Subject: Tank model of a wave energy converter

Our wave-tank laboratory needs a floating model of a ring-float wave energy converter. One mooring line holds its middle down while waves lift the float, and a power take-off between the two absorbs work. We use them for student projects and lend them to partner tanks, so we need five a year.

Normal runs use 50 mm waves at 1.2 s, which the model should follow without striking its end stops. We must be able to set the take-off's resistance by hand between runs, from 3 N or less to 9 N or more at its peak. Now and then we send 150 mm waves, and nothing may break: allow for a line pull of 20 N. The line can lean 20° any way, and the model must be free to turn round on it.

The model goes in through a 360 mm round opening in the carriage. In still water the carriage passes over it, so nothing may stand more than 150 mm above the surface. Keep it under 1 kg ready to float. It should also carry an 80 g logger on top, for which the height limit doesn't count.

It stays in fresh water for a week at a time. No oil or grease may reach the water, and no cable may run to the model. If it leaks, it must stay afloat. Our cameras follow reflective balls of 14 and 9.5 mm with M3 threads and must be able to tell its heading. The line's force is measured at the anchor. We tie our cord on by hand, and would like somewhere to loop a thin retrieval cord. Please use ISO metric fasteners.

A small prototype workshop will build them. There is no money for moulds or press tools, and one fitter does the assembly. We hope to stay below £1,200 each.

The designer's answer:

**What the waves ask for**

A 50 mm wave at 1.2 s moves the surface at up to π × 50 / 1.2 = 131 mm/s. The take-off needs about 50 mm of stroke and a setting from 3 to 9 N. The worst structural case is 20 N on a line leaning 20°, which puts 20 × sin 20° = 6.8 N sideways on whatever slides.

**1. Absorb the work with air**

- A small generator would need 9 N × 10 mm = 0.09 N m on a 20 mm pinion, at about 125 rpm. That means gearing, whose friction is there at every setting, plus electronics on board. It also strains the price.
- An oil damper is compact, but a leak goes into the tank.
- An air cylinder needs neither supply nor oil, and uses a catalogue seal.

I choose air. The bore is 26 mm, or 531 mm², so 9 N takes a suction of 0.17 bar. A 16 mm bore would need 0.45 bar, and the thinned air would act more as a spring than as a damper.

The rising float draws the piston down its cylinder, and air enters past a needle. On the return a silicone flap opens four 2.5 mm ports. They total 19.6 mm², eleven times the needle's 1.5 mm orifice.

**2. Put the cylinder over the opening, within the carriage's height**

Below the float, the cylinder would need sealing against water. I hang it from a bridge, with its foot 10.5 mm below the deck. Inside, 66.7 mm lies between the guide and the head. Bumper, guard, clamped flap, piston and end gap take 16.7 mm, which leaves a 50 mm stroke. Ten more would leave under 10 mm beneath the carriage, so I accept 50.

**3. Size the ring by how far the line pulls it under**

The float is eight-sided, 300 mm across flats, with a ring 66 mm wide and 58 mm deep. Straight sides let the foam inside be sawn from plank. The waterplane is 66 × 775 mm = 512 cm², or 0.5 N per millimetre. At mid setting the line peaks near 9.7 N against 3.2 N at rest, so the float sinks 6.5 / 0.5 = 13 mm, and about 1 mm more where the shoulders narrow. Its freeboard is about 27 mm. Half the waterplane would sink 26 mm and put the deck at the surface.

A mould is ruled out, and a foam core with a hand-laid skin costs the fitter's time. Two sintered PA12 halves with 2 mm skins need neither. They lap by 8 mm in epoxy.

Eight foam blocks give 0.81 litre, or 8.0 N, if the shell floods. Nylon weighs about the same as water, so the foam has mainly the metalwork and the line to carry.

**4. Carry 20 N on one bent strip**

The bridge is 3 mm aluminium 5052, laser cut and bent four times. If its feet could slide freely, its middle would see 10 N × 117 mm = 1,170 N mm. A leaning line also tips the column with up to 1.1 N m, half of it carried to each side. Beside the centre hole 22.4 mm of width remains, so the stress is (1,170 + 550) / 33.6 mm³ = 51 MPa, a third of the 160 MPa at which 5052-H32 yields. The welds, which soften it, are out on the legs. The thickness is set by the M3 countersinks, 1.65 mm deep, and by six turns of M3 thread for the marker studs.

Two identical 2 mm braces are welded between the legs. Their saddles catch the column after 0.5 mm of sway, and they hold the return springs.

**5. Let the rod slide without grease, even with the line aslant**

The 4.95 mm stainless rod runs in carbon-filled PTFE, and a PTFE strip guides the piston. The rod's land sits in the guide's nose, as far from the piston as it can be.

| Rod right out, 20 N at 20° | Working | Result |
|---|---|---|
| Side force at strip | 6.8 × 66 / 29.6 | 15 N |
| Side force at land | 6.8 + 15 | 22 N |
| Rod bending | 6.8 × 66 / 11.9 mm³ | 38 MPa |

With friction of 0.1, that case rubs with 3.7 N. Near mid stroke the bearings are 55 mm apart and rub much less.

**6. Return the rod, and soften the snatch**

Two close-wound springs give 0.034 N/mm each over 0.5 N of initial tension. Together they pull 1.5 N with the rod home, 3.2 N at its rest position 25 mm out, and 4.9 N right out. They lie in one plane through the axis, so their side pulls cancel.

The line is tied so that in still water 25 mm of rod shows between the guide and the lower bumper. At three turns a normal wave swings the rod about 22 mm either way. From a rest 30 mm out, which the model's notes still give, it would need 30 + 22 = 52 mm of the 50, and strike the inner bumper. The price is a slack line in troughs from about 60 mm waves, not 70.

Below the return springs a 10 mm ball seat lets the line lean and turn. A bought line spring stays shut to 8 N, then gives 2 mm per newton. At 20 N it has stretched 24 mm, so the end of the stroke arrives softly. A snap link takes the tank's cord.

**7. Set resistance with one screw**

The needle tapers at 6° a side and moves 0.7 mm a turn. One turn opens 0.33 mm², and three open 0.89 mm². I estimate peaks of 5 N at one turn, 2 N at three and 11 N shut, in the normal wave. An O-ring's friction holds the setting.

**8. Trim, logger and cameras**

Four stainless weights of 21 g sit in the keel. With them left out, the float takes the 80 g logger, strapped through the bridge's top slots. Three markers stand on the deck, two on the bridge top and two on the legs, unevenly spaced to show heading. There are no cables or hoses. The cameras give the stroke, less the line spring's stretch, and the anchor's load cell gives the force.

**Making five a year**

- Hull halves and collar: sintered PA12, which needs no tooling. The hull is sealed and painted.
- Bridge and braces: laser cut, bent, welded, then anodised. The foot holes are drilled to match the float.
- Column, piston, guard, nut and rod sleeve: turned from 6061 and anodised.
- Rod, ball and weights: turned from stainless 316 and passivated. The rod is also ground.
- Guide, needle, crosshead and marker bases: turned from plastic bar.
- Foam: sawn. Pads, flap and bumpers: laser cut from sheet. Return springs: coiled from stainless wire.
- Bought: U-cup, guide strip, retaining rings, O-rings, line spring, snap link, markers, inserts, screws, studs and nuts.

**Assembly and service**

1. Melt in the inserts, glue in the foam and bond the hull with its M5 port open. Test the cured seam under water at 0.05 bar, then plug the port and fit the weights.
2. Weld the braces into the bridge, drill its feet to match the float and anodise the frame. Place the collar, push the column up and fit the ring nut and needle.
3. Build up rod, swivel, guide and piston on the bench. Slide them into the column and fit the circlip.
4. Hook on the return springs and fit the M5 cord screws, then screw the frame to the float on its two pads.
5. Fit the markers, line spring and snap link, and trim the float level.

For service, four screws free the frame. With the springs unhooked and the circlip out, the whole plunger comes out downwards.

**Check against the brief**

| Target | Verdict |
|---|---|
| Five a year, no moulds or press tools | Met |
| £1,200 | Not costed: the parts must be quoted and the fitter's hours added before release. Air damping, sintered halves, bought seals and identical braces serve it |
| 360 mm opening | Met: 325 mm across corners |
| 150 mm above water | Met: about 131 mm, to the top markers |
| Under 1 kg | Met on estimate: 800 g is the design figure, and a cautious tally reaches 900 g. To be weighed |
| 50 mm waves clear of the stops | Not shown yet. By estimate the rod runs 4 to 37 mm out at one turn, and 25 - 22 = 3 to 25 + 22 = 47 mm out at three, of 50. That leaves only 3 mm at either end, so before release a normal wave at three turns must run clear of both bumpers, on a line tied by hand. If it strikes, column and rod must be made longer |
| 3 to 9 N | To be tested; estimated 2 to 11 N |
| 150 mm waves, 20 N | To be tested. The parts worked out above are lightly stressed, the rod at 38 MPa where 316 yields at 205 MPa or more, and the line spring allows 30 N, but the snap link needs a proof pull |
| 20° lean, free turning | Turning met. Lean met only up to the normal wave, with nothing to spare: the seat gives 24°, all round. A normal wave's slope, π × 50 / 2,250 mm = 4°, uses up the rest, and a 150 mm wave of that period slopes 12°, which is 8° too much. The ball's neck must be slimmed or the seat's throat widened before release |
| 80 g logger | Met, with the weights out |
| Afloat if flooded | Met by calculation in still water, with little to spare: 8.0 N of foam against about 4 N of metalwork and 3.2 N of line. Once the float has sunk 17 mm, all the foam is under water and the line's pull has fallen to 2.0 N, which leaves 2 N for the weight of foam, glue and paint. To be tested |
| No oil, grease or cable | Met |
| A week in fresh water | To be tested |
| Markers and heading, retrieval cord, hand-tied line | Met. The cord loops under an M5 screw on each leg |
| ISO metric fasteners | Met |

The weak spots are my own trade-offs. Rubbing takes an estimated quarter of the work at one turn and about half at three, so a slow pull with the needle out must measure it. Above about 60 mm waves the line goes slack in troughs, and from 100 mm crests wash the deck. With the needle shut they do so even in the normal wave. In 150 mm waves I estimate 19 N on the line with the needle three turns open, close to the 20 N allowed, so it should be opened that far before such a run, and the anchor's load cell must confirm the pull.

design.py (build123d, millimetres) builds the pieces and their assembly, and ends with product, the parts list, where each made piece names the folder of its shop programs. Its other words: bodies: what moves as one, the first standing still; joins: how the copies of a body hold; joints: a tree, each at 0 in the pose drawn; holds_by: the pair that keeps a setting, or hand, or load; flexible: thin and springy; stops: copies that meet at the end of a range; springs: their two ends; cables: drawn only; order: each copy with the way it comes from, and how far; show: about six seconds of the product at work; stands: false if it is held, hung or bolted down; mounted: what a wall, door or bench holds; comes_out: pulls right out; in_place: wound, tied or threaded where it sits; limbs: a latch, tab or flap that bends as part of its piece; carries: the load of its use; yearly: how many are made in a year; spec: the ratings, loads, sizes and flows of such a product; turn: leaves its place by turning; drives: what moves each axis; tools: tool points with their payload. Part 1 of 2:

FILE: design.py
"""Wave-tank model of a ring-float wave energy converter, with a spring-returned air dashpot as its power take-off."""

from math import atan2, cos, degrees, radians, sin, sqrt, tan

from build123d import *


ON_TOP = (Align.CENTER, Align.CENTER, Align.MIN)
HANGING = (Align.CENTER, Align.CENTER, Align.MAX)

# Heights are measured from the deck.

# ISO metric threads and their holes
M3, M3_PITCH, M3_CORE, M3_CLEAR, M3_SINK = 3, 0.5, 2.5, 3.4, 6.7
M5, M5_PITCH, M5_CLEAR = 5, 0.8, 5.5
LEAD_IN, SMALL_LEAD_IN, THREAD_LEAD = 0.5, 0.3, 0.7

# Float
SIDES = 8
FLOAT_FLATS = 300
RING_WIDTH = 66
SHOULDER = 22
BAND = 14
SKIN = 2
RIB = 1.5
LIP_HEIGHT, LIP_WALL, GLUE_GAP = 8, 1.5, 0.5  # for thickened epoxy
RING_MID = (FLOAT_FLATS - RING_WIDTH) / 2
SEAM_Z = -SHOULDER - BAND
KEEL_Z = SEAM_Z - SHOULDER  # the bilges mirror the shoulders
MITRE = 180 / SIDES
INSERT_D, INSERT_LENGTH, INSERT_HOLE = 4, 5, 7  # M3 heat-set insert
BOSS_D, BOSS_HEIGHT = 9, 9
FOAM_TOP, FOAM_BOTTOM, FOAM_WIDTH, FOAM_END_GAP = -10, -31, 56, 1.5
FOAM_HALF_LENGTH = RING_MID * tan(radians(MITRE)) - FOAM_END_GAP
WEIGHTS, WEIGHT_D, WEIGHT_HEIGHT, WEIGHT_PLAY = 4, 18, 11, 1
CAP_BORE, WEIGHT_BORE_DEPTH = 6, 3.5  # takes an ISO 4762 M3 head

# One M5 port under the rear bilge vents the float while its seam is bonded, takes the leak test's hose, and drains it
DRAIN_OUT, DRAIN_UP, DRAIN_BOSS_D, DRAIN_BOSS_HEIGHT = 23, 3.5, 14, 16.5  # from the keel's middle
DRAIN_INSERT_D, DRAIN_INSERT_LENGTH, PLUG_LENGTH = 6, 6, 8  # M5 heat-set insert
PLUG_RING_BORE, PLUG_RING_CORD, PLUG_RECESS_D, PLUG_RECESS = 6, 2, 10.4, 1.5  # O-ring 6 x 2, squeezed by a quarter
LIMBER_D = 12  # lets water past the foot of each bulkhead

# Bridge
BRIDGE_T, BRIDGE_BEND_R = 3, 4
TOP_Z = 88
TOP_LENGTH, TOP_WIDTH = 90, 36
LEG_ANGLE = 55
FOOT_SPAN, FOOT_WIDTH, FOOT_CORNER = 265, 89, 15
PAD_T, PAD_LENGTH, PAD_WIDTH, PAD_CORNER = 1, 80, 20, 6
FOOT_SCREW_PITCH = 56  # flush screws
FOOT_Z = PAD_T + BRIDGE_T
UNDER_TOP_Z = TOP_Z - BRIDGE_T
LEG_LENGTH = (TOP_Z - FOOT_Z) / sin(radians(LEG_ANGLE))
KNEE_SETBACK = (BRIDGE_BEND_R + BRIDGE_T) * tan(radians(LEG_ANGLE / 2))
ANKLE_SETBACK = BRIDGE_BEND_R * tan(radians(LEG_ANGLE / 2))
FOOT_START_X = TOP_LENGTH / 2 + LEG_LENGTH * cos(radians(LEG_ANGLE)) + ANKLE_SETBACK
TOP_SLOT_X, TOP_SLOT_Y, TOP_SLOT_LENGTH, TOP_SLOT_WIDTH = 20, 10, 27, 5
# Places on a leg are measured down its outer face from the top corner.
WINDOW_TOP, WINDOW_BOTTOM, WINDOW_NARROW, WINDOW_WIDE, WINDOW_CORNER = 16, 90, 13, 47, 4
TAB_SLOT_TOP, TAB_SLOT_BOTTOM, TAB_PLAY = 59, 87, 0.4
TETHER_DOWN = 9  # a 0.5 mm retrieval cord can be looped under each screw's head

# Braces
BRACE_T, BRACE_BEND_R = 2, 2
BRACE_Y = 28
BRACE_BOTTOM, BRACE_TOP, BRACE_BAR, BRACE_CORNER = 11.5, 43, 6.5, 2
ARCH_POST_X, ARCH_END_X = -30, -20
LUG_Z, LUG_FROM_X, LUG_TO_X = 29, -15, -4
STRUT_FOOT_X, STRUT_WINDOW_TOP_X, STRUT_WINDOW_FOOT_X = 20, 3, 32
END_BAR = 9
HOOK_X, HOOK_Z, HOOK_HOLE = -12, 32.5, 2.5
SADDLE_Z, SADDLE_WIDTH, SADDLE_TIP_Y, SADDLE_PLAY = 46, 36, 4, 1
SADDLE_BEND_Z = SADDLE_Z - BRACE_BEND_R - BRACE_T
SADDLE_START_Y = BRACE_T + BRACE_BEND_R - BRACE_Y
SADDLE_RELIEF_Z = SADDLE_BEND_Z - BRACE_T / 2  # bend relief

# Column and what is fixed to it
COLUMN_D, COLUMN_FOOT_Z, COLUMN_HEAD_Z = 30, -10.5, 78.5
CUFF_D, CUFF_HEIGHT, CUFF_GROOVE_WIDTH, CUFF_GROOVE_DEPTH = 34, 8.5, 2, 0.6
BORE_D, BORE_TOP_Z = 26, 72.5  # H9, Ra 0.8
NECK_D, NECK_PITCH, NECK_TOP_Z, RELIEF_WIDTH, RELIEF_DEPTH = 10, 1, 93.5, 2, 0.8  # M10 x 1
COLLAR_D, COLLAR_RIM, COLLAR_FOOT_D = 45, 2, 34
PRINT_PLAY, PEG_HEIGHT = 0.6, 2.5
NUT_D, NUT_HEIGHT, NUT_RECESS_D = 19, 9.5, 15
NUT_RECESS, NUT_SLEEVE_D, NUT_SLEEVE, NUT_SLOT, NUT_SLOT_DEPTH = 4.5, 13, 8, 2, 1.2
SLEEVE_HOLE = NUT_SLEEVE_D + PRINT_PLAY
CLIP_BORE, CLIP_T, CLIP_GROOVE_D, CLIP_GROOVE, CLIP_MARGIN = 28, 1.2, 29.4, 1.3, 2.1  # DIN 472 circlip 28 x 1.2 and its groove
GUIDE_BORE, GUIDE_HEIGHT, GUIDE_FLANGE, GUIDE_NOSE_D, GUIDE_NOSE = 5, 13, 3, 12, 6
GUIDE_LAND, GUIDE_RELIEF_D = 5, 6  # the rod bears only in the nose, as far from the piston as can be
GUIDE_D, GUIDE_FLANGE_D, GUIDE_END_PLAY = BORE_D - 0.15, CLIP_BORE - 0.3, 0.1  # PTFE needs room to grow with warmth
VENTS, VENT_D, VENT_R = 4, 4, 8.5
CLIP_Z = COLUMN_FOOT_Z + CLIP_MARGIN
GUIDE_Z = CLIP_Z + CLIP_T
CLIP_BORE_DEPTH = CLIP_MARGIN + CLIP_T + GUIDE_FLANGE + GUIDE_END_PLAY

# Needle valve; depths are measured from the top of the neck
ORIFICE_D = 1.5
SEAL_BORE, SEAL_DEPTH, SEAL_LEAD_ANGLE = 6.5, 7, 30
SEAL_LEAD = LEAD_IN / tan(radians(SEAL_LEAD_ANGLE))
NEEDLE_THREAD_D, NEEDLE_PITCH, NEEDLE_CORE, NEEDLE_TAP_DEPTH, SEAT_DEPTH = 4, 0.7, 3.3, 15, 19  # M4
PORT_D, PORT_DEPTH = 2, 17.2
NEEDLE_HEAD_D, NEEDLE_HEAD, NEEDLE_HEAD_GAP = 11, 2, 0.3  # the head lands just after the taper seats, and saves it from being crushed
NEEDLE_SLOT, NEEDLE_SLOT_DEPTH = 1, 1
NEEDLE_STEM_D, NEEDLE_STEM = 6.4, 7
NEEDLE_THREAD_END, NEEDLE_SHANK_D, NEEDLE_TIP_D, NEEDLE_TAPER = 14.5, 2.4, 1, 6
O_RING_BORE, O_RING_CORD, O_RING_GROOVE, O_RING_DOWN = 4, 1.5, 2, 4.5  # O-ring 4 x 1.5
NEEDLE_OPEN, NEEDLE_TURNS = 1, 11  # turns off its seat as set, and until it comes out
NEEDLE_RELIEF_D, NEEDLE_RELIEF_WIDTH = 3, 1.5
NEEDLE_SEAT = SEAT_DEPTH + NEEDLE_HEAD_GAP
NEEDLE_LENGTH = NEEDLE_SEAT + (ORIFICE_D - NEEDLE_TIP_D) / 2 / tan(radians(NEEDLE_TAPER))
NEEDLE_TAPER_START = NEEDLE_SEAT - (NEEDLE_SHANK_D - ORIFICE_D) / 2 / tan(radians(NEEDLE_TAPER))
NEEDLE_Z = NECK_TOP_Z + NEEDLE_HEAD_GAP + NEEDLE_OPEN * NEEDLE_PITCH

# Piston and rod. The rising float draws the piston down and air in past the needle; on the return the flap lets the air out.
# In a wave of 50 mm and 1.2 s the air holds back with 2 N at three turns of the needle, 5 N at one, and 11 N shut,
# when the piston all but stands still. It takes most power, 0.12 W, at about half a turn.
# Rod and piston slide on PTFE only: under a line 12 degrees aslant they rub with 5% of its pull at mid stroke, and with 0.6 N right out.
STROKE = 50  # all that the column has room for; the line is set so that the rod rests 30 out in still water
DRAWN_OUT = 18
ROD_D = GUIDE_BORE - 0.05  # ground from cold-drawn bar
ROD_TAP_DEPTH, ROD_CORE_DEPTH = 7.5, 9.5
PISTON_D, PISTON_LENGTH, PISTON_BORE_DEPTH = BORE_D - 0.5, 10, 5  # its metal stays clear of the bore
BAND_WIDTH, BAND_T, SPLIT_GAP = 2.5, 1.55, 2  # guide strip 2.5 x 1.55
BAND_PLAY, BAND_LAND = 0.1, 1  # the play keeps the strip free once piston and bore are anodised
BAND_ROOT_D, BAND_GROOVE = BORE_D - 2 * BAND_T - BAND_PLAY, BAND_WIDTH + BAND_PLAY  # the strip's groove
CUP_BORE, CUP_HEIGHT, CUP_HEEL, CUP_HEEL_D = 20, 3, 1, BORE_D - 0.3  # U-cup 26 x 20 x 3
CUP_LIP, CUP_PRESS = 0.2, 0.1  # each lip is so thick, and stands so far into its face; the outer one drags with 0.3 N
CUP_SHOULDER, CUP_LEAD = 4.8, 0.5  # the cup slides onto a spigot, up to this shoulder
RETAINER_ROOT_D, RETAINER_GROOVE, RETAINER_Z, RETAINER_T, RETAINER_WALL = 19.2, 0.6, 1.1, 0.5, 1.4  # spiral ring for a 20 shaft
BAND_GROOVE_Z = PISTON_LENGTH - BAND_LAND - BAND_GROOVE / 2
VALVE_PORTS, VALVE_PORT_D, VALVE_PORT_R = 4, 2.5, 6.5
FLAP_D, FLAP_T, FLAP_CLAMPED, FLAP_LIFT = 18, 0.5, 0.4, 20
GUARD_D, GUARD_HEIGHT, GUARD_RIM, GUARD_LAND_D, GUARD_SOCKET = 16, 3, 1.5, 9, 2
PILOT_BORE, PILOT_DEPTH = 7, 2  # the guard's spigot centres the piston on the rod
GUARD_SPIGOT_D, GUARD_SPIGOT = PILOT_BORE - 0.06, FLAP_CLAMPED + PILOT_DEPTH
BUMPER_D, BUMPER_BORE, BUMPER_T = 12, 4.3, 2  # stretched onto the rod

# Rod sleeve, crosshead and swivel; depths are measured from the top of sleeve and crosshead, and from the ball's centre
SLEEVE_FLANGE, SLEEVE_SPIGOT, SLEEVE_SOCKET = 2, 4, 2.5
HEAD_SCREW_R = 9.5
HEAD_BOSS_D, HEAD_BOSS_HEIGHT, HUB_D, HUB_LENGTH = 26, 8, 15, 14
ARM_SPAN, ARM_WIDTH, ARM_T, ARM_HOLE_R = 42, 18, 3, 17.5
SEAT_D, SEAT_DOWN, SEAT_THROAT, SEAT_MOUTH = 10, 9.5, 8, 10
SLEEVE_D, SLEEVE_LENGTH = SEAT_D - 0.05, SLEEVE_FLANGE + SLEEVE_SPIGOT
BALL_NECK_D, BALL_NECK_END, NECK_FILLET, TAIL_D, TAIL_END = 4, 8.5, 1.2, 6, 16.5
LUG_T, LUG_LENGTH, EYE_D, EYE_DOWN = 1.5, 6.5, 3, 13.5  # the tail is milled to a flat lug
BALL_PLAY, SWIVEL_ANGLE = 0.1, 24
SLEEVE_Z = GUIDE_Z - GUIDE_NOSE - BUMPER_T - DRAWN_OUT
HUB_Z = SLEEVE_Z - SLEEVE_FLANGE
GUARD_Z = GUIDE_Z + GUIDE_HEIGHT + BUMPER_T + STROKE - DRAWN_OUT
PISTON_Z = GUARD_Z + GUARD_HEIGHT + FLAP_CLAMPED
ROD_Z = SLEEVE_Z - SLEEVE_SOCKET
ROD_LENGTH = GUARD_Z + GUARD_SOCKET - ROD_Z
BALL_R = (SEAT_D - BALL_PLAY) / 2
BALL_Z = HUB_Z - SEAT_DOWN

# Return springs: close-wound, 0.034 N/mm each over their initial tension.
# The pair pulls 1.5 N with the rod home, 3.5 N in still water and 4.9 N with the rod right out.
SPRING_D = 5.5
SPRING_WIRE, SPRING_COILS, SPRING_TENSION = 0.45, 80, 0.5  # initial tension in N
SPRING_FREE = (SPRING_COILS - 3) * SPRING_WIRE + 2 * SPRING_D  # coils shut, from crown to crown of the hooks
HOOK_REST = 0.6  # from the edge that a hook bears on to the middle of its crown
HOOK_Y = BRACE_T / 2 - BRACE_Y
ARM_ANGLE = degrees(atan2(HOOK_Y, HOOK_X))
SPRING_TOP = Vector(HOOK_X, HOOK_Y, HOOK_Z - HOOK_HOLE / 2 + HOOK_REST)
SPRING_FOOT = Vector((ARM_HOLE_R + HOOK_HOLE / 2 + ARM_SPAN / 2) / 2, 0, HUB_Z - ARM_T - HOOK_REST).rotate(Axis.Z, ARM_ANGLE)
SPRING_LENGTH = (SPRING_TOP - SPRING_FOOT).length

# Line spring: it stays shut up to its initial tension of 8 N, and above that gives 1 mm for each 0.5 N.
# The stroke serves waves to 70 mm. In higher ones the spring takes the snatch: the line pulls 15 N at 100 mm, and 19 N at 150 mm.
LINE_SPRING_D, LINE_WIRE, LINE_COILS = 7, 1, 80
LINE_SPRING_LENGTH = (LINE_COILS - 3) * LINE_WIRE + 2 * LINE_SPRING_D  # coils shut, from crown to crown of the loops
LOOP_REST = 0.7  # from the eye's lower edge to the middle of the loop's crown
LINE_SPRING_Z = BALL_Z - EYE_DOWN - EYE_D / 2 + LOOP_REST - LINE_SPRING_LENGTH

# The tank's mooring line is tied to the snap link, whose lower end is the lowest point.
SNAP_LENGTH, SNAP_WIDTH, SNAP_WIRE = 25, 8, 1.5
SNAP_TOP_Z = LINE_SPRING_Z + (LINE_WIRE + SNAP_WIRE) / 2
DECK_Z = SNAP_LENGTH + SNAP_WIRE / 2 - SNAP_TOP_Z

# Tracking markers, spaced unevenly so that the cameras can tell the model's heading
MARKER_D, SMALL_MARKER_D, MARKER_FLAT, MARKER_THREAD = 14, 9.5, 0.5, 7
BASE_D, BASE_RIM, BASE_HEIGHT, BASE_SEAT_D = 17, 1.5, 2.5, 7
STUD_LENGTH, DECK_STUD_LENGTH = 12, 14
DECK_MARKERS = [(45, 3), (225, 34), (315, 3)]  # the side's bearing, and the offset along it
TOP_MARKER_X, TOP_MARKER_Y = 38, 14
LEG_MARKERS = [(0, 10, -14), (180, 18, 16.5)]  # the leg's bearing, down the leg, across it

# Places
FLIP = Rot(180, 0, 0)
HALF_TURN = [Rot(0, 0, bearing) for bearing in (0, 180)]
LEG_FACE = Pos(TOP_LENGTH / 2, 0, TOP_Z) * Rot(0, LEG_ANGLE, 0)  # x runs down the leg, z out of it
FOOT_SCREWS = [Pos(sx * RING_MID, sy * FOOT_SCREW_PITCH / 2) for sx in (1, -1) for sy in (1, -1)]
DECK_SPOTS = [Rot(0, 0, bearing) * Pos(RING_MID, offset) for bearing, offset in DECK_MARKERS]
TOP_SPOTS = [Pos(sx * TOP_MARKER_X, TOP_MARKER_Y, TOP_Z) for sx in (1, -1)]
LEG_SPOTS = [Rot(0, 0, bearing) * LEG_FACE * Pos(down, across) for bearing, down, across in LEG_MARKERS]
TETHER_SPOTS = [turn * LEG_FACE * Pos(TETHER_DOWN, 0) for turn in HALF_TURN]
WEIGHT_SPOTS = [Rot(0, 0, (k + 0.5) * 360 / WEIGHTS) * Pos(RING_MID, 0, KEEL_Z) for k in range(WEIGHTS)]
DRAIN_SPOT = Pos(0, RING_MID + DRAIN_OUT, KEEL_Z + DRAIN_UP) * FLIP
HEAD_SCREWS = [turn * Pos(HEAD_SCREW_R, 0) for turn in HALF_TURN]
EYE_MOUTHS = [turn * Pos(0, LUG_T / 2, -EYE_DOWN) * Rot(-90, 0, 0) for turn in HALF_TURN]
DECK = Pos(0, 0, DECK_Z)
ALONG_ARMS = DECK * Rot(0, 0, ARM_ANGLE)
SPRING_AXIS = (SPRING_FOOT - SPRING_TOP).normalized()
HOOK_NORMAL = Vector(0, 1, 0).rotate(Axis.Z, (ARM_ANGLE - 90) / 2)  # the hooks lie midway between the arm and the brace's hole
SPRING_SPOTS = [DECK * turn * Plane(SPRING_TOP, x_dir=HOOK_NORMAL.cross(SPRING_AXIS), z_dir=SPRING_AXIS).location for turn in HALF_TURN]


def ring_section(inset):
    """The eight-cornered section of the float, so far inside its skin."""
    with BuildSketch() as section:
        with Locations((0, KEEL_Z / 2)):
            Rectangle(RING_WIDTH, -KEEL_Z)
        chamfer(section.vertices(), SHOULDER)
        if inset:
            offset(amount=-inset, kind=Kind.INTERSECTION)
    return section.sketch


def ring_of(section):
    """A section, drawn about the middle of the deck, carried round the eight mitred sides."""
    with BuildPart() as side:
        extrude(Plane.XZ * Pos(RING_MID, 0) * section, amount=FLOAT_FLATS / 2, both=True)
        split(bisect_by=Plane.XZ.rotated((0, 0, MITRE)), keep=Keep.TOP)
        split(bisect_by=Plane.XZ.rotated((0, 0, -MITRE)), keep=Keep.BOTTOM)
    with BuildPart() as ring:
        with PolarLocations(0, SIDES):
            add(side.part)
    return ring.part


def corner_ribs(low, high):
    """A bulkhead in each corner of the ring, between two heights."""
    with BuildPart() as ribs:
        with Locations((0, 0, low)), PolarLocations(FLOAT_FLATS / 2, SIDES, start_angle=MITRE):
            Box(FLOAT_FLATS / 2 + RING_WIDTH / 2, RIB, high - low, align=ON_TOP)
        add(ring_of(ring_section(SKIN / 2)), mode=Mode.INTERSECT)
    return ribs.part


def make_hull():
    """Deck, shoulders and sides of the float, open below, with bulkheads and blind insert bosses."""
    with BuildSketch() as shell:
        add(ring_section(0))
        add(ring_section(SKIN), mode=Mode.SUBTRACT)
        with Locations((0, SEAM_Z)):
            Rectangle(RING_WIDTH - 2 * SKIN, 2 * LIP_HEIGHT, mode=Mode.SUBTRACT)
        split(bisect_by=Plane.XZ.offset(-SEAM_Z), keep=Keep.BOTTOM)
    with BuildPart() as hull:
        add(ring_of(shell.sketch))
        add(corner_ribs(SEAM_Z + LIP_HEIGHT + LEAD_IN, 0))
        with Locations(*FOOT_SCREWS, *DECK_SPOTS):
            Cylinder(BOSS_D / 2, BOSS_HEIGHT, align=HANGING)
            CounterSinkHole(INSERT_D / 2, INSERT_D / 2 + SMALL_LEAD_IN, INSERT_HOLE, counter_sink_angle=90)
    return hull.part


def make_hull_bottom():
    """Bilges and keel, with two lips that lap inside the hull, pockets for the trim weights, and the drain port."""
    lip_out, pocket = RING_WIDTH / 2 - SKIN - GLUE_GAP, (WEIGHT_D + WEIGHT_PLAY) / 2
    with BuildSketch() as room:
        add(ring_section(SKIN))
        Rectangle(2 * (lip_out - LIP_WALL), -4 * KEEL_Z, mode=Mode.INTERSECT)
    with BuildSketch() as shell:
        add(ring_section(0))
        split(bisect_by=Plane.XZ.offset(-SEAM_Z), keep=Keep.TOP)
        with Locations((0, SEAM_Z + LIP_HEIGHT / 2)):
            Rectangle(2 * lip_out, LIP_HEIGHT)
        chamfer(shell.vertices().group_by(Axis.Y)[-1], LEAD_IN)
        add(room.sketch, mode=Mode.SUBTRACT)
    with BuildSketch() as limber:
        with Locations((RING_WIDTH / 2 - SHOULDER, KEEL_Z + SKIN)):
            Circle(LIMBER_D / 2)
    with BuildPart() as ribs:
        add(corner_ribs(KEEL_Z, SEAM_Z))
        add(ring_of(limber.sketch), mode=Mode.SUBTRACT)
    with BuildPart() as bottom:
        with Locations(DRAIN_SPOT):
            Cylinder(DRAIN_BOSS_D / 2, DRAIN_BOSS_HEIGHT, align=HANGING)
        add(ring_of(ring_section(SKIN / 2)), mode=Mode.SUBTRACT)
        add(ring_of(shell.sketch))
        add(ribs.part)
        with Locations(DRAIN_SPOT):
            Hole(PLUG_RECESS_D / 2, PLUG_RECESS)
            with Locations((0, 0, -PLUG_RECESS)):
                CounterSinkHole(DRAIN_INSERT_D / 2, DRAIN_INSERT_D / 2 + SMALL_LEAD_IN, DRAIN_BOSS_HEIGHT, counter_sink_angle=90)
        with Locations(*[spot * Pos(0, 0, SKIN / 2) for spot in WEIGHT_SPOTS]):
            Cylinder(pocket + SKIN, WEIGHT_HEIGHT + SKIN / 2, align=ON_TOP)
            Cylinder(BOSS_D / 2, WEIGHT_HEIGHT + BOSS_HEIGHT - SKIN / 2, align=ON_TOP)
        with Locations(*[spot * FLIP for spot in WEIGHT_SPOTS]):
            CounterSinkHole(pocket, pocket + LEAD_IN, WEIGHT_HEIGHT, counter_sink_angle=90)
            with Locations((0, 0, -WEIGHT_HEIGHT)):
                CounterSinkHole(INSERT_D / 2, INSERT_D / 2 + SMALL_LEAD_IN, INSERT_HOLE, counter_sink_angle=90)
    return bottom.part


def foam_outline():
    """The foam's section, across and up: it bears on the inside of both shoulders."""
    top = RING_WIDTH / 2 - SHOULDER - FOAM_TOP - SKIN * sqrt(2)
    eaves = FOAM_TOP - (FOAM_WIDTH / 2 - top)
    half = [(FOAM_WIDTH / 2, FOAM_BOTTOM), (FOAM_WIDTH / 2, eaves), (top, FOAM_TOP)]
    return half + [(-y, z) for y, z in reversed(half)]


def make_foam_segment():
    """Reserve buoyancy for one side of the ring; +y is outboard."""
    with BuildPart() as foam:
        with BuildSketch(Plane.YZ):
            Polygon(*foam_outline(), align=None)
        extrude(amount=FLOAT_FLATS / 2, both=True)
        for way in (1, -1):
            mitre = Plane((way * FOAM_HALF_LENGTH, 0, 0), z_dir=(way, -tan(radians(MITRE)), 0))
            split(bisect_by=mitre, keep=Keep.BOTTOM)
    return foam.part


def make_trim_weight():
    with BuildPart() as weight:
        Cylinder(WEIGHT_D / 2, WEIGHT_HEIGHT, align=HANGING)
        chamfer(weight.edges().filter_by(GeomType.CIRCLE), LEAD_IN)
        CounterBoreHole(M3_CLEAR / 2, CAP_BORE / 2, WEIGHT_BORE_DEPTH)
    return weight.part


def make_foot_pad():
    with BuildPart() as pad:
        with BuildSketch():
            RectangleRounded(PAD_WIDTH, PAD_LENGTH, PAD_CORNER)
            with GridLocations(0, FOOT_SCREW_PITCH, 1, 2):
                Circle(M3_CLEAR / 2, mode=Mode.SUBTRACT)
        extrude(amount=PAD_T)
    return pad.part


def leg_point(down, inward=0):
    """x and z of a point so far down the right leg, and so far inside its outer face."""
    point = (LEG_FACE * Pos(down, 0, -inward)).position
    return point.X, point.Z


def leg_outline():
    """One leg between its bends, x down the leg: an A with a window and slots for the braces' tabs."""
    top, bottom = KNEE_SETBACK, LEG_LENGTH - ANKLE_SETBACK
    with BuildSketch(mode=Mode.PRIVATE) as window:
        Polygon((WINDOW_TOP, -WINDOW_NARROW / 2), (WINDOW_BOTTOM, -WINDOW_WIDE / 2),
                (WINDOW_BOTTOM, WINDOW_WIDE / 2), (WINDOW_TOP, WINDOW_NARROW / 2), align=None)
        fillet(window.vertices(), WINDOW_CORNER)
    with BuildSketch(mode=Mode.PRIVATE) as leg:
        Polygon((top, -TOP_WIDTH / 2), (bottom, -FOOT_WIDTH / 2), (bottom, FOOT_WIDTH / 2), (top, TOP_WIDTH / 2), align=None)
        add(window.sketch, mode=Mode.SUBTRACT)
        with Locations(((TAB_SLOT_TOP + TAB_SLOT_BOTTOM) / 2, 0)), GridLocations(0, 2 * BRACE_Y - BRACE_T, 1, 2):
            Rectangle(TAB_SLOT_BOTTOM - TAB_SLOT_TOP, BRACE_T + TAB_PLAY, mode=Mode.SUBTRACT)
    return leg.sketch


def top_outline():
    """The flat of the bridge's top, with four slots and the hole for the ring nut's sleeve."""
    with BuildSketch(mode=Mode.PRIVATE) as top:
        Rectangle(TOP_LENGTH - 2 * KNEE_SETBACK, TOP_WIDTH)
        Circle(SLEEVE_HOLE / 2, mode=Mode.SUBTRACT)
        with GridLocations(2 * TOP_SLOT_X, 2 * TOP_SLOT_Y, 2, 2):
            SlotOverall(TOP_SLOT_LENGTH, TOP_SLOT_WIDTH, mode=Mode.SUBTRACT)
    return top.sketch


def foot_outline():
    """The flat of the right foot, with its two screw holes."""
    with BuildSketch(mode=Mode.PRIVATE) as foot:
        with Locations((FOOT_START_X, 0)):
            Rectangle(FOOT_SPAN / 2 - FOOT_START_X, FOOT_WIDTH, align=(Align.MIN, Align.CENTER))
        fillet(foot.vertices().group_by(Axis.X)[-1], FOOT_CORNER)
        with Locations(*FOOT_SCREWS[:2]):
            Circle(M3_CLEAR / 2, mode=Mode.SUBTRACT)
    return foot.sketch


def make_bridge():
    """One strip, bent four times: foot, leg, top, leg, foot."""
    with BuildPart() as side:
        extrude(LEG_FACE * leg_outline(), amount=BRIDGE_T, dir=-Plane(LEG_FACE).z_dir)
        knee_x = TOP_LENGTH / 2 - KNEE_SETBACK
        with BuildSketch(Plane((knee_x, 0, TOP_Z - BRIDGE_T / 2), x_dir=(0, 1, 0), z_dir=(1, 0, 0))):
            Rectangle(TOP_WIDTH, BRIDGE_T)
        revolve(axis=Axis((knee_x, 0, UNDER_TOP_Z - BRIDGE_BEND_R), (0, 1, 0)), revolution_arc=LEG_ANGLE)
        with BuildSketch(Plane((FOOT_START_X, 0, FOOT_Z - BRIDGE_T / 2), x_dir=(0, 1, 0), z_dir=(1, 0, 0))):
            Rectangle(FOOT_WIDTH, BRIDGE_T)
        revolve(axis=Axis((FOOT_START_X, 0, FOOT_Z + BRIDGE_BEND_R), (0, 1, 0)), revolution_arc=LEG_ANGLE)
        extrude(Pos(0, 0, PAD_T) * foot_outline(), amount=BRIDGE_T, dir=(0, 0, 1))
    with BuildPart() as bridge:
        extrude(Pos(0, 0, UNDER_TOP_Z) * top_outline(), amount=BRIDGE_T, dir=(0, 0, 1))
        with Locations(*HALF_TURN):
            add(side.part)
        with Locations(*[spot * Pos(0, 0, FOOT_Z) for spot in FOOT_SCREWS]):
            CounterSinkHole(M3_CLEAR / 2, M3_SINK / 2, BRIDGE_T, counter_sink_angle=90)
        with Locations(*TOP_SPOTS, *LEG_SPOTS):
            Hole(M3 / 2, BRIDGE_T + 1)
        with Locations(*TETHER_SPOTS):
            Hole(M5_CLEAR / 2, BRIDGE_T + 1)
    return bridge.part


def leg_inside_x(z):
    """x of the right leg's inner face at a height."""
    return TOP_LENGTH / 2 + (TOP_Z - z) / tan(radians(LEG_ANGLE)) - BRIDGE_T / sin(radians(LEG_ANGLE))


def brace_outline():
    """The upright web of a brace, x along and y up, as far as the saddle's bend."""
    tab_top = TAB_SLOT_TOP + TAB_PLAY
    tab_bottom = TAB_SLOT_BOTTOM - TAB_PLAY
    tab_tip = tab_bottom - BRIDGE_T * tan(radians(LEG_ANGLE))  # the tab's lower edge is upright, so that it enters from below
    end = [(leg_inside_x(BRACE_BOTTOM), BRACE_BOTTOM), leg_point(tab_bottom, BRIDGE_T), leg_point(tab_tip),
           leg_point(tab_top), leg_point(tab_top, BRIDGE_T), (leg_inside_x(BRACE_TOP), BRACE_TOP)]
    low, high = BRACE_BOTTOM + BRACE_BAR, BRACE_TOP - BRACE_BAR
    end_bar = END_BAR / sin(radians(LEG_ANGLE))
    with BuildSketch(mode=Mode.PRIVATE) as openings:
        Polygon((end_bar - leg_inside_x(low), low), (ARCH_POST_X - BRACE_BAR, low),
                (ARCH_POST_X - BRACE_BAR, high), (end_bar - leg_inside_x(high), high), align=None)
        Polygon((STRUT_WINDOW_FOOT_X, low), (leg_inside_x(low) - end_bar, low),
                (leg_inside_x(high) - end_bar, high), (STRUT_WINDOW_TOP_X, high), align=None)
        corners = openings.vertices().sort_by_distance((STRUT_WINDOW_TOP_X, high))
        fillet(corners[1:], BRACE_CORNER)
        fillet(openings.vertices().sort_by_distance((STRUT_WINDOW_TOP_X, high))[0], BRACE_CORNER / 2)
    arch = [(ARCH_POST_X, BRACE_BOTTOM), (ARCH_POST_X, high), (ARCH_END_X, high),
            (LUG_FROM_X, LUG_Z), (LUG_TO_X, LUG_Z), (STRUT_FOOT_X, BRACE_BOTTOM)]
    with BuildSketch(mode=Mode.PRIVATE) as web:
        Polygon(*end, *[(-x, z) for x, z in reversed(end)], *arch, align=None)
        fillet(web.vertices().filter_by_position(Axis.X, ARCH_POST_X, STRUT_FOOT_X), BRACE_CORNER)
        add(openings.sketch, mode=Mode.SUBTRACT)
        with Locations((HOOK_X, HOOK_Z)):
            Circle(HOOK_HOLE / 2, mode=Mode.SUBTRACT)
        with Locations((0, SADDLE_BEND_Z)):
            Rectangle(SADDLE_WIDTH, BRACE_BAR, align=(Align.CENTER, Align.MIN), mode=Mode.SUBTRACT)
        with Locations((0, SADDLE_RELIEF_Z + BRACE_BAR / 2)), GridLocations(SADDLE_WIDTH + BRACE_T, 0, 2, 1):
            SlotOverall(BRACE_BAR, BRACE_T, rotation=90, mode=Mode.SUBTRACT)
    return web.sketch


def saddle_outline():
    """The flat of a brace's saddle, which steadies the column."""
    with BuildSketch(mode=Mode.PRIVATE) as saddle:
        with Locations((0, SADDLE_START_Y)):
            Rectangle(SADDLE_WIDTH, -SADDLE_START_Y - SADDLE_TIP_Y, align=(Align.CENTER, Align.MIN))
        Circle((COLUMN_D + SADDLE_PLAY) / 2, mode=Mode.SUBTRACT)
    return saddle.sketch


def make_brace():
    """The front brace; the rear one is the same piece, turned half round."""
    with BuildPart() as brace:
        extrude(Plane.XZ.offset(BRACE_Y) * brace_outline(), amount=BRACE_T, dir=(0, 1, 0))
        with BuildSketch(Plane((0, HOOK_Y, SADDLE_BEND_Z))):
            Rectangle(SADDLE_WIDTH, BRACE_T)
        revolve(axis=Axis((0, SADDLE_START_Y, SADDLE_BEND_Z), (-1, 0, 0)), revolution_arc=90)
        extrude(Pos(0, 0, SADDLE_Z) * saddle_outline(), amount=BRACE_T, dir=(0, 0, -1))
    return brace.part


def groove(root_d, z, width):
    """The section of a square groove, centred on z."""
    with BuildSketch(Plane.XZ, mode=Mode.PRIVATE) as section:
        with Locations((root_d / 2, z)):
            Rectangle(3, width, align=(Align.MIN, Align.CENTER))
    return section.sketch


def make_collar():
    """Spreads the column's load under the bridge's top; two pegs in the slots clock it."""
    peg_x = TOP_SLOT_X - (TOP_SLOT_LENGTH - TOP_SLOT_WIDTH) / 2
    with BuildPart() as collar:
        with BuildSketch(Plane.XZ):
            Polygon((0, UNDER_TOP_Z), (0, COLUMN_HEAD_Z), (COLLAR_FOOT_D / 2, COLUMN_HEAD_Z),
                    (COLLAR_D / 2, UNDER_TOP_Z - COLLAR_RIM), (COLLAR_D / 2, UNDER_TOP_Z), align=None)
        revolve(axis=Axis.Z)
        with Locations((0, 0, UNDER_TOP_Z)):
            CounterSinkHole(SLEEVE_HOLE / 2, SLEEVE_HOLE / 2 + LEAD_IN, counter_sink_angle=90)
        Box(COLLAR_D, TOP_WIDTH, 2 * TOP_Z, mode=Mode.INTERSECT)
        with Locations((peg_x, TOP_SLOT_Y, UNDER_TOP_Z), (-peg_x, -TOP_SLOT_Y, UNDER_TOP_Z)):
            Cylinder((TOP_SLOT_WIDTH - PRINT_PLAY) / 2, PEG_HEIGHT, align=ON_TOP)
        chamfer(collar.edges().group_by(Axis.Z)[-1], LEAD_IN)
    return collar.part


def make_column():
    """The dashpot's cylinder, with the guide's seat in its cuff, and the needle valve's seat and air port in its head."""
    with BuildPart() as column:
        with Locations((0, 0, COLUMN_FOOT_Z)):
            Cylinder(CUFF_D / 2, CUFF_HEIGHT, align=ON_TOP)
            chamfer(column.edges().filter_by(GeomType.CIRCLE), LEAD_IN)
            Cylinder(COLUMN_D / 2, COLUMN_HEAD_Z - COLUMN_FOOT_Z, align=ON_TOP)
        chamfer(column.edges().sort_by(Axis.Z)[-1], LEAD_IN)
        with Locations((0, 0, COLUMN_HEAD_Z)):
            Cylinder(NECK_D / 2, NECK_TOP_Z - COLUMN_HEAD_Z, align=ON_TOP)
        chamfer(column.edges().sort_by(Axis.Z)[-1], THREAD_LEAD)
        revolve(groove(NECK_D - 2 * RELIEF_DEPTH, COLUMN_HEAD_Z + RELIEF_WIDTH / 2, RELIEF_WIDTH), Axis.Z, mode=Mode.SUBTRACT)
        revolve(groove(CUFF_D - 2 * CUFF_GROOVE_DEPTH, COLUMN_FOOT_Z + CUFF_HEIGHT / 2, CUFF_GROOVE_WIDTH), Axis.Z, mode=Mode.SUBTRACT)
        with Locations((0, 0, NECK_TOP_Z)):
            CounterSinkHole(SEAL_BORE / 2, SEAL_BORE / 2 + LEAD_IN, SEAL_DEPTH, counter_sink_angle=2 * SEAL_LEAD_ANGLE)
            Hole(NEEDLE_THREAD_D / 2, NEEDLE_TAP_DEPTH)
            Hole(NEEDLE_CORE / 2, SEAT_DEPTH)
            Hole(ORIFICE_D / 2, NECK_TOP_Z - BORE_TOP_Z)
        with Locations(Pos(0, 0, COLUMN_FOOT_Z) * FLIP):
            CounterSinkHole(CLIP_BORE / 2, CLIP_BORE / 2 + SMALL_LEAD_IN, CLIP_BORE_DEPTH, counter_sink_angle=90)
            with Locations((0, 0, -CLIP_BORE_DEPTH)):
                CounterSinkHole(BORE_D / 2, BORE_D / 2 + LEAD_IN, BORE_TOP_Z - COLUMN_FOOT_Z - CLIP_BORE_DEPTH, counter_sink_angle=2 * SEAL_LEAD_ANGLE)
        with Locations((0, 0, CLIP_Z)):
            Cylinder(CLIP_GROOVE_D / 2, CLIP_GROOVE, align=ON_TOP, mode=Mode.SUBTRACT)
        with Locations(Pos(0, 0, NECK_TOP_Z - PORT_DEPTH) * Rot(-90, 0, 0)):
            Cylinder(PORT_D / 2, COLUMN_D, align=ON_TOP, mode=Mode.SUBTRACT)
    return column.part


def make_ring_nut():
    """Its sleeve reaches down through bridge and collar, and a forked driver turns it by its slots. Its origin is under its head."""
    with BuildPart() as nut:
        Cylinder(NUT_D / 2, NUT_HEIGHT, align=ON_TOP)
        chamfer(nut.edges().filter_by(GeomType.CIRCLE), LEAD_IN)
        Cylinder(NUT_SLEEVE_D / 2, NUT_SLEEVE, align=HANGING)
        chamfer(nut.edges().sort_by(Axis.Z)[0], SMALL_LEAD_IN)
        with Locations((0, 0, NUT_HEIGHT)):
            Hole(NUT_RECESS_D / 2, NUT_RECESS)
            Box(2 * NUT_D, NUT_SLOT, NUT_SLOT_DEPTH, align=HANGING, mode=Mode.SUBTRACT)
        with Locations(Pos(0, 0, -NUT_SLEEVE) * FLIP):
            CounterSinkHole(NECK_D / 2, NECK_D / 2 + SMALL_LEAD_IN, counter_sink_angle=90)
    return nut.part


def make_needle():
    """Throttles the air that the piston draws in. Its origin is under its head."""
    with BuildPart() as needle:
        with BuildSketch(Plane.XZ):
            Polygon((0, NEEDLE_HEAD), (0, -NEEDLE_LENGTH), (NEEDLE_TIP_D / 2, -NEEDLE_LENGTH),
                    (NEEDLE_SHANK_D / 2, -NEEDLE_TAPER_START), (NEEDLE_SHANK_D / 2, -NEEDLE_THREAD_END),
                    (NEEDLE_THREAD_D / 2, (NEEDLE_THREAD_D - NEEDLE_SHANK_D) / 2 - NEEDLE_THREAD_END),
                    (NEEDLE_THREAD_D / 2, -NEEDLE_STEM), (NEEDLE_STEM_D / 2, -NEEDLE_STEM), (NEEDLE_STEM_D / 2, 0),
                    (NEEDLE_HEAD_D / 2, 0), (NEEDLE_HEAD_D / 2, NEEDLE_HEAD), align=None)
            with Locations((O_RING_BORE / 2, -O_RING_DOWN)):
                Rectangle(NEEDLE_STEM_D, O_RING_GROOVE, align=(Align.MIN, Align.CENTER), mode=Mode.SUBTRACT)
            with Locations((NEEDLE_RELIEF_D / 2, -NEEDLE_STEM)):
                Rectangle(NEEDLE_STEM_D, NEEDLE_RELIEF_WIDTH, align=(Align.MIN, Align.MAX), mode=Mode.SUBTRACT)
        revolve(axis=Axis.Z)
        with Locations((0, 0, NEEDLE_HEAD)):
            Box(2 * NEEDLE_HEAD_D, NEEDLE_SLOT, NEEDLE_SLOT_DEPTH, align=HANGING, mode=Mode.SUBTRACT)
    return needle.part


def make_rod_guide():
    """The rod's plain bearing. It closes the column's foot, and vents and drains the room under the piston. Its origin is under its flange."""
    with BuildPart() as guide:
        Cylinder(GUIDE_FLANGE_D / 2, GUIDE_FLANGE, align=ON_TOP)
        Cylinder(GUIDE_D / 2, GUIDE_HEIGHT, align=ON_TOP)
        Cylinder(GUIDE_NOSE_D / 2, GUIDE_NOSE, align=HANGING)
        chamfer([guide.edges().sort_by(Axis.Z)[end] for end in (0, -1)], LEAD_IN)
        with Locations((0, 0, GUIDE_HEIGHT)):
            Hole(GUIDE_RELIEF_D / 2, GUIDE_HEIGHT + GUIDE_NOSE - GUIDE_LAND)
        with Locations(Pos(0, 0, -GUIDE_NOSE) * FLIP):
            CounterSinkHole(GUIDE_BORE / 2, GUIDE_BORE / 2 + SMALL_LEAD_IN, GUIDE_LAND, counter_sink_angle=90)
        with PolarLocations(VENT_R, VENTS):
            Hole(VENT_D / 2)
    return guide.part


def make_piston():
    """Carries a lip seal below and a guide band above. Its origin is on the valve's face."""
    with BuildPart() as piston:
        Cylinder(CUP_BORE / 2, CUP_SHOULDER, align=ON_TOP)
        chamfer(piston.edges().sort_by(Axis.Z)[0], CUP_LEAD, SMALL_LEAD_IN, reference=piston.faces().filter_by(GeomType.CYLINDER)[0])
        with Locations((0, 0, CUP_SHOULDER)):
            Cylinder(PISTON_D / 2, PISTON_LENGTH - CUP_SHOULDER, align=ON_TOP)
        chamfer(piston.edges().sort_by(Axis.Z)[-1], SMALL_LEAD_IN)
        revolve(groove(RETAINER_ROOT_D, RETAINER_Z + RETAINER_GROOVE / 2, RETAINER_GROOVE), Axis.Z, mode=Mode.SUBTRACT)
        revolve(groove(BAND_ROOT_D, BAND_GROOVE_Z, BAND_GROOVE), Axis.Z, mode=Mode.SUBTRACT)
        with Locations((0, 0, PISTON_LENGTH)):
            CounterBoreHole(M3_CLEAR / 2, CAP_BORE / 2, PISTON_BORE_DEPTH)
        Cylinder(PILOT_BORE / 2, PILOT_DEPTH, align=ON_TOP, mode=Mode.SUBTRACT)
        with PolarLocations(VALVE_PORT_R, VALVE_PORTS):
            Hole(VALVE_PORT_D / 2)
    return piston.part


def make_valve_flap():
    """Shuts the piston's ports while the line pulls, and lifts off them on the return."""
    with BuildPart() as flap:
        with BuildSketch():
            Circle(FLAP_D / 2)
            Circle(PILOT_BORE / 2, mode=Mode.SUBTRACT)
        extrude(amount=FLAP_T)
    return flap.part


def make_valve_guard():
    """Centres the piston on the rod, holds the flap by its middle and limits its lift."""
    with BuildPart() as guard:
        Cylinder(GUARD_D / 2, GUARD_HEIGHT, align=ON_TOP)
        chamfer(guard.edges().sort_by(Axis.Z)[-1], (GUARD_D - GUARD_LAND_D) / 2, GUARD_HEIGHT - GUARD_RIM, reference=guard.faces().sort_by(Axis.Z)[-1])
        Cylinder(GUARD_SPIGOT_D / 2, GUARD_HEIGHT + GUARD_SPIGOT, align=ON_TOP)
        chamfer(guard.edges().sort_by(Axis.Z)[-1], SMALL_LEAD_IN)
        with Locations(FLIP):
            CounterSinkHole(GUIDE_BORE / 2, GUIDE_BORE / 2 + SMALL_LEAD_IN, GUARD_SOCKET, counter_sink_angle=90)
            Hole(M3_CLEAR / 2)
    return guard.part


def make_rod():
    """Both ends are alike: each seats in a socket, and a screw draws it home."""
    with BuildPart() as rod:
        Cylinder(ROD_D / 2, ROD_LENGTH, align=ON_TOP)
        chamfer(rod.edges().filter_by(GeomType.CIRCLE), SMALL_LEAD_IN)
        with Locations(Pos(0, 0, ROD_LENGTH), FLIP):
            Hole(M3 / 2, ROD_TAP_DEPTH)
            Hole(M3_CORE / 2, ROD_CORE_DEPTH)
    return rod.part


def make_bumper():
    with BuildPart() as bumper:
        with BuildSketch():
            Circle(BUMPER_D / 2)
            Circle(BUMPER_BORE / 2, mode=Mode.SUBTRACT)
        extrude(amount=BUMPER_T)
    return bumper.part


def make_crosshead():
    """Takes the springs' hooks, and is the seat that the mooring line pulls the ball into. Its origin is on top, and its arms lie along x."""
    with BuildPart() as head:
        Cylinder(HUB_D / 2, HUB_LENGTH, align=HANGING)
        chamfer(head.edges().sort_by(Axis.Z)[0], LEAD_IN)
        Cylinder(HEAD_BOSS_D / 2, HEAD_BOSS_HEIGHT, align=HANGING)
        Cylinder(ARM_SPAN / 2, ARM_T, align=HANGING)
        Box(2 * ARM_SPAN, ARM_WIDTH, HUB_LENGTH, align=HANGING, mode=Mode.INTERSECT)
        with GridLocations(2 * ARM_HOLE_R, 0, 2, 1):
            Hole(HOOK_HOLE / 2)
        with Locations(*HEAD_SCREWS):
            Hole(M3 / 2)
        CounterSinkHole(SEAT_D / 2, SEAT_D / 2 + SMALL_LEAD_IN, SEAT_DOWN, counter_sink_angle=90)
        with Locations((0, 0, -SEAT_DOWN)):
            Sphere(SEAT_D / 2, mode=Mode.SUBTRACT)
        with Locations(Pos(0, 0, -HUB_LENGTH) * FLIP):
            CounterSinkHole(SEAT_THROAT / 2, SEAT_MOUTH / 2, HUB_LENGTH / 2, counter_sink_angle=90)
    return head.part


def make_rod_sleeve():
    """The rod bottoms in its socket; its spigot centres the crosshead and shuts the ball in, and two screws clock and hold its flange."""
    with BuildPart() as sleeve:
        Cylinder(SLEEVE_D / 2, SLEEVE_LENGTH, align=HANGING)
        chamfer(sleeve.edges().sort_by(Axis.Z)[0], SMALL_LEAD_IN)
        Cylinder(HEAD_BOSS_D / 2, SLEEVE_FLANGE, align=HANGING)
        Box(2 * HEAD_BOSS_D, ARM_WIDTH, SLEEVE_LENGTH, align=HANGING, mode=Mode.INTERSECT)
        CounterSinkHole(GUIDE_BORE / 2, GUIDE_BORE / 2 + SMALL_LEAD_IN, SLEEVE_SOCKET, counter_sink_angle=90)
        with Locations(Pos(0, 0, -SLEEVE_LENGTH) * FLIP):
            CounterSinkHole(M3_CLEAR / 2, M3_SINK / 2, counter_sink_angle=90)
        with Locations(*HEAD_SCREWS):
            Hole(M3_CLEAR / 2)
    return sleeve.part


def make_swivel_ball():
    """Ball, neck and mooring eye in one. Its origin is the ball's centre."""
    with BuildPart() as ball:
        Sphere(BALL_R)
        Cylinder(BALL_NECK_D / 2, BALL_NECK_END, align=HANGING)
        with Locations((0, 0, -BALL_NECK_END)):
            Cone(TAIL_D / 2, BALL_NECK_D / 2, (TAIL_D - BALL_NECK_D) / 2, align=HANGING)
        with Locations((0, 0, -TAIL_END)):
            Cylinder(TAIL_D / 2, TAIL_END - BALL_NECK_END - (TAIL_D - BALL_NECK_D) / 2, align=ON_TOP)
        fillet(ball.edges().filter_by(lambda edge: edge.geom_type == GeomType.CIRCLE and abs(edge.radius - BALL_NECK_D / 2) < 0.01), NECK_FILLET)
        with Locations((0, 0, -TAIL_END)), GridLocations(0, TAIL_D + LUG_T, 1, 2):
            Box(2 * TAIL_D, TAIL_D, LUG_LENGTH, align=ON_TOP, mode=Mode.SUBTRACT)
        with Locations(*EYE_MOUTHS):
            CounterSinkHole(EYE_D / 2, EYE_D / 2 + SMALL_LEAD_IN, LUG_T, counter_sink_angle=90)
    return ball.part


def extension_spring(outer, wire, length):
    """A spring at its fitted length: its coils are a tube and its hooks are rings"""
    hook_r = (outer - wire) / 2
    with BuildPart() as spring:
        with Locations((0, 0, length / 2)):
            Cylinder(outer / 2, length - 4 * hook_r + 2 * wire)
            Hole(outer / 2 - wire)
        with Locations((0, 0, 2 * hook_r), (0, 0, length - 2 * hook_r)):
            Box(2 * hook_r, 1.2 * wire, 1.2 * wire)  # where the last coil crosses to its hook
        with Locations((0, 0, hook_r), (0, 0, length - hook_r)):
            Torus(hook_r, wire / 2, rotation=(90, 0, 0))
    return spring.part


def make_return_spring():
    """Draws the rod home in the trough, and keeps the line taut."""
    return extension_spring(SPRING_D, SPRING_WIRE, SPRING_LENGTH)


def make_marker_base():
    with BuildPart() as base:
        Cylinder(BASE_D / 2, BASE_RIM, align=ON_TOP)
        with Locations((0, 0, BASE_RIM)):
            Cone(BASE_D / 2, BASE_SEAT_D / 2, BASE_HEIGHT - BASE_RIM, align=ON_TOP)
        Hole(M3_CLEAR / 2)
    return base.part


# Bought parts


def make_marker(diameter):
    """A retro-reflective ball with an M3 thread in its flat."""
    with BuildPart() as marker:
        with Locations((0, 0, diameter / 2 - MARKER_FLAT)):
            Sphere(diameter / 2)
        split(bisect_by=Plane.XY)
        Cylinder(M3 / 2, MARKER_THREAD, align=ON_TOP, mode=Mode.SUBTRACT)
    return marker.part


def make_circlip():
    """DIN 472 28 x 1.2, as it sits in its groove."""
    back, ends, lug, lug_d, eye, lug_angle = 2.9, 1.5, 4.8, 4.4, 2, 24
    outer = CLIP_GROOVE_D / 2
    lugs = outer - lug + lug_d / 2
    with BuildPart() as clip:
        with BuildSketch():
            Circle(outer)
            with Locations(((back - ends) / 2, 0)):
                Circle(outer - (back + ends) / 2, mode=Mode.SUBTRACT)
            Rectangle(CLIP_GROOVE_D, 2 * lugs * sin(radians(lug_angle)), align=(Align.MIN, Align.CENTER), mode=Mode.SUBTRACT)
            with PolarLocations(lugs, 2, -lug_angle, 2 * lug_angle, endpoint=True):
                Circle(lug_d / 2)
                Circle(eye / 2, mode=Mode.SUBTRACT)
        extrude(amount=CLIP_T)
    return clip.part


def hex_socket(flats, z, depth):
    """A hexagon key's socket, sunk from z."""
    with BuildPart(mode=Mode.PRIVATE) as socket:
        with BuildSketch(Plane.XY.offset(z)):
            RegularPolygon(flats / 2, 6, major_radius=False)
        extrude(amount=-depth)
    return socket.part


def make_cap_screw(length):
    """ISO 4762 M3."""
    with BuildPart() as screw:
        Cylinder(5.5 / 2, 3, align=ON_TOP)
        Cylinder(M3 / 2, length, align=HANGING)
        add(hex_socket(2.5, 3, 1.6), mode=Mode.SUBTRACT)
    return screw.part


def make_countersunk_screw(length):
    """ISO 10642 M3."""
    with BuildPart() as screw:
        Cone(M3 / 2, M3_SINK / 2, (M3_SINK - M3) / 2, align=HANGING)
        Cylinder(M3 / 2, length, align=HANGING)
        add(hex_socket(2, 0, 1.3), mode=Mode.SUBTRACT)
    return screw.part


def make_button_screw(length):
    """ISO 7380 M5."""
    with BuildPart() as screw:
        with BuildSketch(Plane.XZ):
            with BuildLine():
                Polyline((1.9, 2.75), (0, 2.75), (0, 0), (4.75, 0), (4.75, 0.4))
                RadiusArc((4.75, 0.4), (1.9, 2.75), -5.5)
            make_face()
        revolve(axis=Axis.Z)
        Cylinder(M5 / 2, length, align=HANGING)
        add(hex_socket(3, 2.75, 1.6), mode=Mode.SUBTRACT)
    return screw.part


def make_lock_nut():
    """ISO 7040 M5."""
    with BuildPart() as nut:
        with BuildSketch():
            RegularPolygon(4, 6, major_radius=False, rotation=30)
        extrude(amount=4.7)
        with Locations((0, 0, 4.7)):
            Cone(3.75, 3.2, 1.5, align=ON_TOP)
        Hole(M5 / 2)
    return nut.part


def make_stud(length):
    """ISO 4026 M3."""
    with BuildPart() as stud:
        Cylinder(M3 / 2, length, align=HANGING)
        chamfer(stud.edges().sort_by(Axis.Z)[0], 0.35)
        add(hex_socket(1.5, 0, 2), mode=Mode.SUBTRACT)
    return stud.part


def make_plug():
    """ISO 7380-2 M5: a button head on a flange, which covers the O-ring."""
    with BuildPart() as plug:
        add(make_button_screw(PLUG_LENGTH))
        Cylinder(11.8 / 2, 1, align=ON_TOP)
    return plug.part

def make_insert(outer, bore, length):
    with BuildPart() as insert:
        Cylinder(outer / 2, length, align=HANGING)
        Hole(bore / 2)
    return insert.part


def make_piston_seal():
    """A U-cup with no spring. Its lips look down, so that the suction spreads them and the outer one wipes spray off the bore. Its origin is on its heel."""
    inner, outer = CUP_BORE / 2, CUP_HEEL_D / 2
    inner_tip, outer_tip = CUP_BORE / 2 - CUP_PRESS, BORE_D / 2 + CUP_PRESS
    with BuildPart() as cup:
        with BuildSketch(Plane.XZ):
            Polygon((inner, 0), (inner, -CUP_HEEL), (inner_tip, -CUP_HEIGHT), (inner_tip + CUP_LIP, -CUP_HEIGHT), (inner + CUP_LIP, -CUP_HEEL),
                    (outer - CUP_LIP, -CUP_HEEL), (outer_tip - CUP_LIP, -CUP_HEIGHT), (outer_tip, -CUP_HEIGHT), (outer, -CUP_HEEL), (outer, 0), align=None)
        revolve(axis=Axis.Z)
    return cup.part


def split_ring(bore, wall, height):
    with BuildPart() as ring:
        with BuildSketch():
            Circle(bore / 2 + wall)
            Circle(bore / 2, mode=Mode.SUBTRACT)
            Rectangle(bore, SPLIT_GAP, align=(Align.MIN, Align.CENTER), mode=Mode.SUBTRACT)
        extrude(amount=height)
    return ring.part


def make_piston_band():
    """A ring of guide strip, which bears the piston's side load."""
    return split_ring(BAND_ROOT_D, BAND_T, BAND_WIDTH)


def make_seal_retainer():
    """A spiral retaining ring, which has no lugs to touch the bore. It is drawn as one turn"""
    return split_ring(RETAINER_ROOT_D, RETAINER_WALL, RETAINER_T)


def make_line_spring():
    """Takes the overtravel. Its ends are full loops, which are twisted open to thread them and stay on when the line is slack."""
    return extension_spring(LINE_SPRING_D, LINE_WIRE, LINE_SPRING_LENGTH)


def make_snap_link():
    """A wire snap, as sold for fishing tackle. Its origin is the middle of the wire at its top. Its clasp is left out"""
    with BuildPart() as snap:
        with BuildLine(Plane.YZ) as loop:
            FilletPolyline((-SNAP_WIDTH / 2, 0), (SNAP_WIDTH / 2, 0), (SNAP_WIDTH / 2, -SNAP_LENGTH), (-SNAP_WIDTH / 2, -SNAP_LENGTH),
                           radius=SNAP_WIDTH / 3, close=True)
        with BuildSketch(Plane.XZ):
            Circle(SNAP_WIRE / 2)
        sweep(path=loop.line)
    return snap.part


def make_o_ring(bore, cord):
    with BuildPart() as ring:
        Torus((bore + cord) / 2, cord / 2)
    return ring.part


if __name__ == "__main__":
    foam, weight, pad, brace = make_foam_segment(), make_trim_weight(), make_foot_pad(), make_brace()
    insert, bumper, spring, base = make_insert(INSERT_D, M3, INSERT_LENGTH), make_bumper(), make_return_spring(), make_marker_base()
    marker, small_marker = make_marker(MARKER_D), make_marker(SMALL_MARKER_D)
    stud, deck_stud = make_stud(STUD_LENGTH), make_stud(DECK_STUD_LENGTH)
    cap_screw, head_screw, sunk_screw = make_cap_screw(12), make_cap_screw(8), make_countersunk_screw(10)
    tether_screw, tether_nut = make_button_screw(10), make_lock_nut()
    assembly = Compound(children=[
        DECK * make_hull(),  # Hull-1
        DECK * make_hull_bottom(),  # Hull bottom-1
        *[DECK * Rot(0, 0, k * 360 / SIDES) * Pos(0, RING_MID) * foam for k in range(SIDES)],  # Foam segment
        *[DECK * spot * insert for spot in FOOT_SCREWS + DECK_SPOTS],  # Insert
        *[DECK * spot * Pos(0, 0, WEIGHT_HEIGHT) * FLIP * insert for spot in WEIGHT_SPOTS],  # Insert
        DECK * DRAIN_SPOT * Pos(0, 0, -PLUG_RECESS) * make_insert(DRAIN_INSERT_D, M5, DRAIN_INSERT_LENGTH),  # Drain insert-1
        DECK * DRAIN_SPOT * Pos(0, 0, -PLUG_RECESS / 2) * make_o_ring(PLUG_RING_BORE, PLUG_RING_CORD),  # Drain seal-1
        DECK * DRAIN_SPOT * make_plug(),  # Drain plug-1
        *[DECK * spot * FLIP * weight for spot in WEIGHT_SPOTS],  # Trim weight
        *[DECK * spot * Pos(0, 0, WEIGHT_BORE_DEPTH) * FLIP * cap_screw for spot in WEIGHT_SPOTS],  # Weight screw
        *[DECK * turn * Pos(RING_MID, 0) * pad for turn in HALF_TURN],  # Foot pad
        DECK * make_bridge(),  # Bridge-1
        *[DECK * turn * brace for turn in HALF_TURN],  # Brace
        *[DECK * spot * Pos(0, 0, FOOT_Z) * sunk_screw for spot in FOOT_SCREWS],  # Foot screw
        *[DECK * spot * tether_screw for spot in TETHER_SPOTS],  # Tether screw
        *[DECK * spot * Pos(0, 0, -BRIDGE_T) * FLIP * tether_nut for spot in TETHER_SPOTS],  # Tether nut
        DECK * make_collar(),  # Collar-1
        DECK * make_column(),  # Column-1
        DECK * Pos(0, 0, TOP_Z) * make_ring_nut(),  # Ring nut-1
        DECK * Pos(0, 0, NEEDLE_Z) * make_needle(),  # Needle-1
        DECK * Pos(0, 0, NEEDLE_Z - O_RING_DOWN) * make_o_ring(O_RING_BORE, O_RING_CORD),  # Needle seal-1
        DECK * Pos(0, 0, GUIDE_Z) * make_rod_guide(),  # Rod guide-1
        DECK * Pos(0, 0, CLIP_Z) * make_circlip(),  # Circlip-1
        DECK * Pos(0, 0, ROD_Z) * make_rod(),  # Rod-1
        DECK * Pos(0, 0, GUARD_Z) * make_valve_guard(),  # Valve guard-1
        DECK * Pos(0, 0, PISTON_Z - FLAP_T) * make_valve_flap(),  # Valve flap-1
        DECK * Pos(0, 0, PISTON_Z) * make_piston(),  # Piston-1
        DECK * Pos(0, 0, PISTON_Z + CUP_SHOULDER) * make_piston_seal(),  # Piston seal-1
        DECK * Pos(0, 0, PISTON_Z + RETAINER_Z) * make_seal_retainer(),  # Seal retainer-1
        DECK * Pos(0, 0, PISTON_Z + BAND_GROOVE_Z - BAND_WIDTH / 2) * make_piston_band(),  # Piston band-1
        DECK * Pos(0, 0, PISTON_Z + PISTON_LENGTH - PISTON_BORE_DEPTH) * cap_screw,  # Piston screw-1
        DECK * Pos(0, 0, GUARD_Z - BUMPER_T) * bumper,  # Bumper-1
        DECK * Pos(0, 0, SLEEVE_Z) * bumper,  # Bumper-2
        ALONG_ARMS * Pos(0, 0, SLEEVE_Z) * make_rod_sleeve(),  # Rod sleeve-1
        DECK * Pos(0, 0, SLEEVE_Z - SLEEVE_LENGTH) * FLIP * sunk_screw,  # Rod screw-1
        ALONG_ARMS * Pos(0, 0, HUB_Z) * make_crosshead(),  # Crosshead-1
        *[ALONG_ARMS * spot * Pos(0, 0, SLEEVE_Z) * head_screw for spot in HEAD_SCREWS],  # Crosshead screw
        DECK * Pos(0, 0, BALL_Z) * Rot(0, 0, 90) * make_swivel_ball(),  # Swivel ball-1
        DECK * Pos(0, 0, LINE_SPRING_Z) * make_line_spring(),  # Line spring-1
        DECK * Pos(0, 0, SNAP_TOP_Z) * make_snap_link(),  # Snap link-1
        *[spot * spring for spot in SPRING_SPOTS],  # Return spring
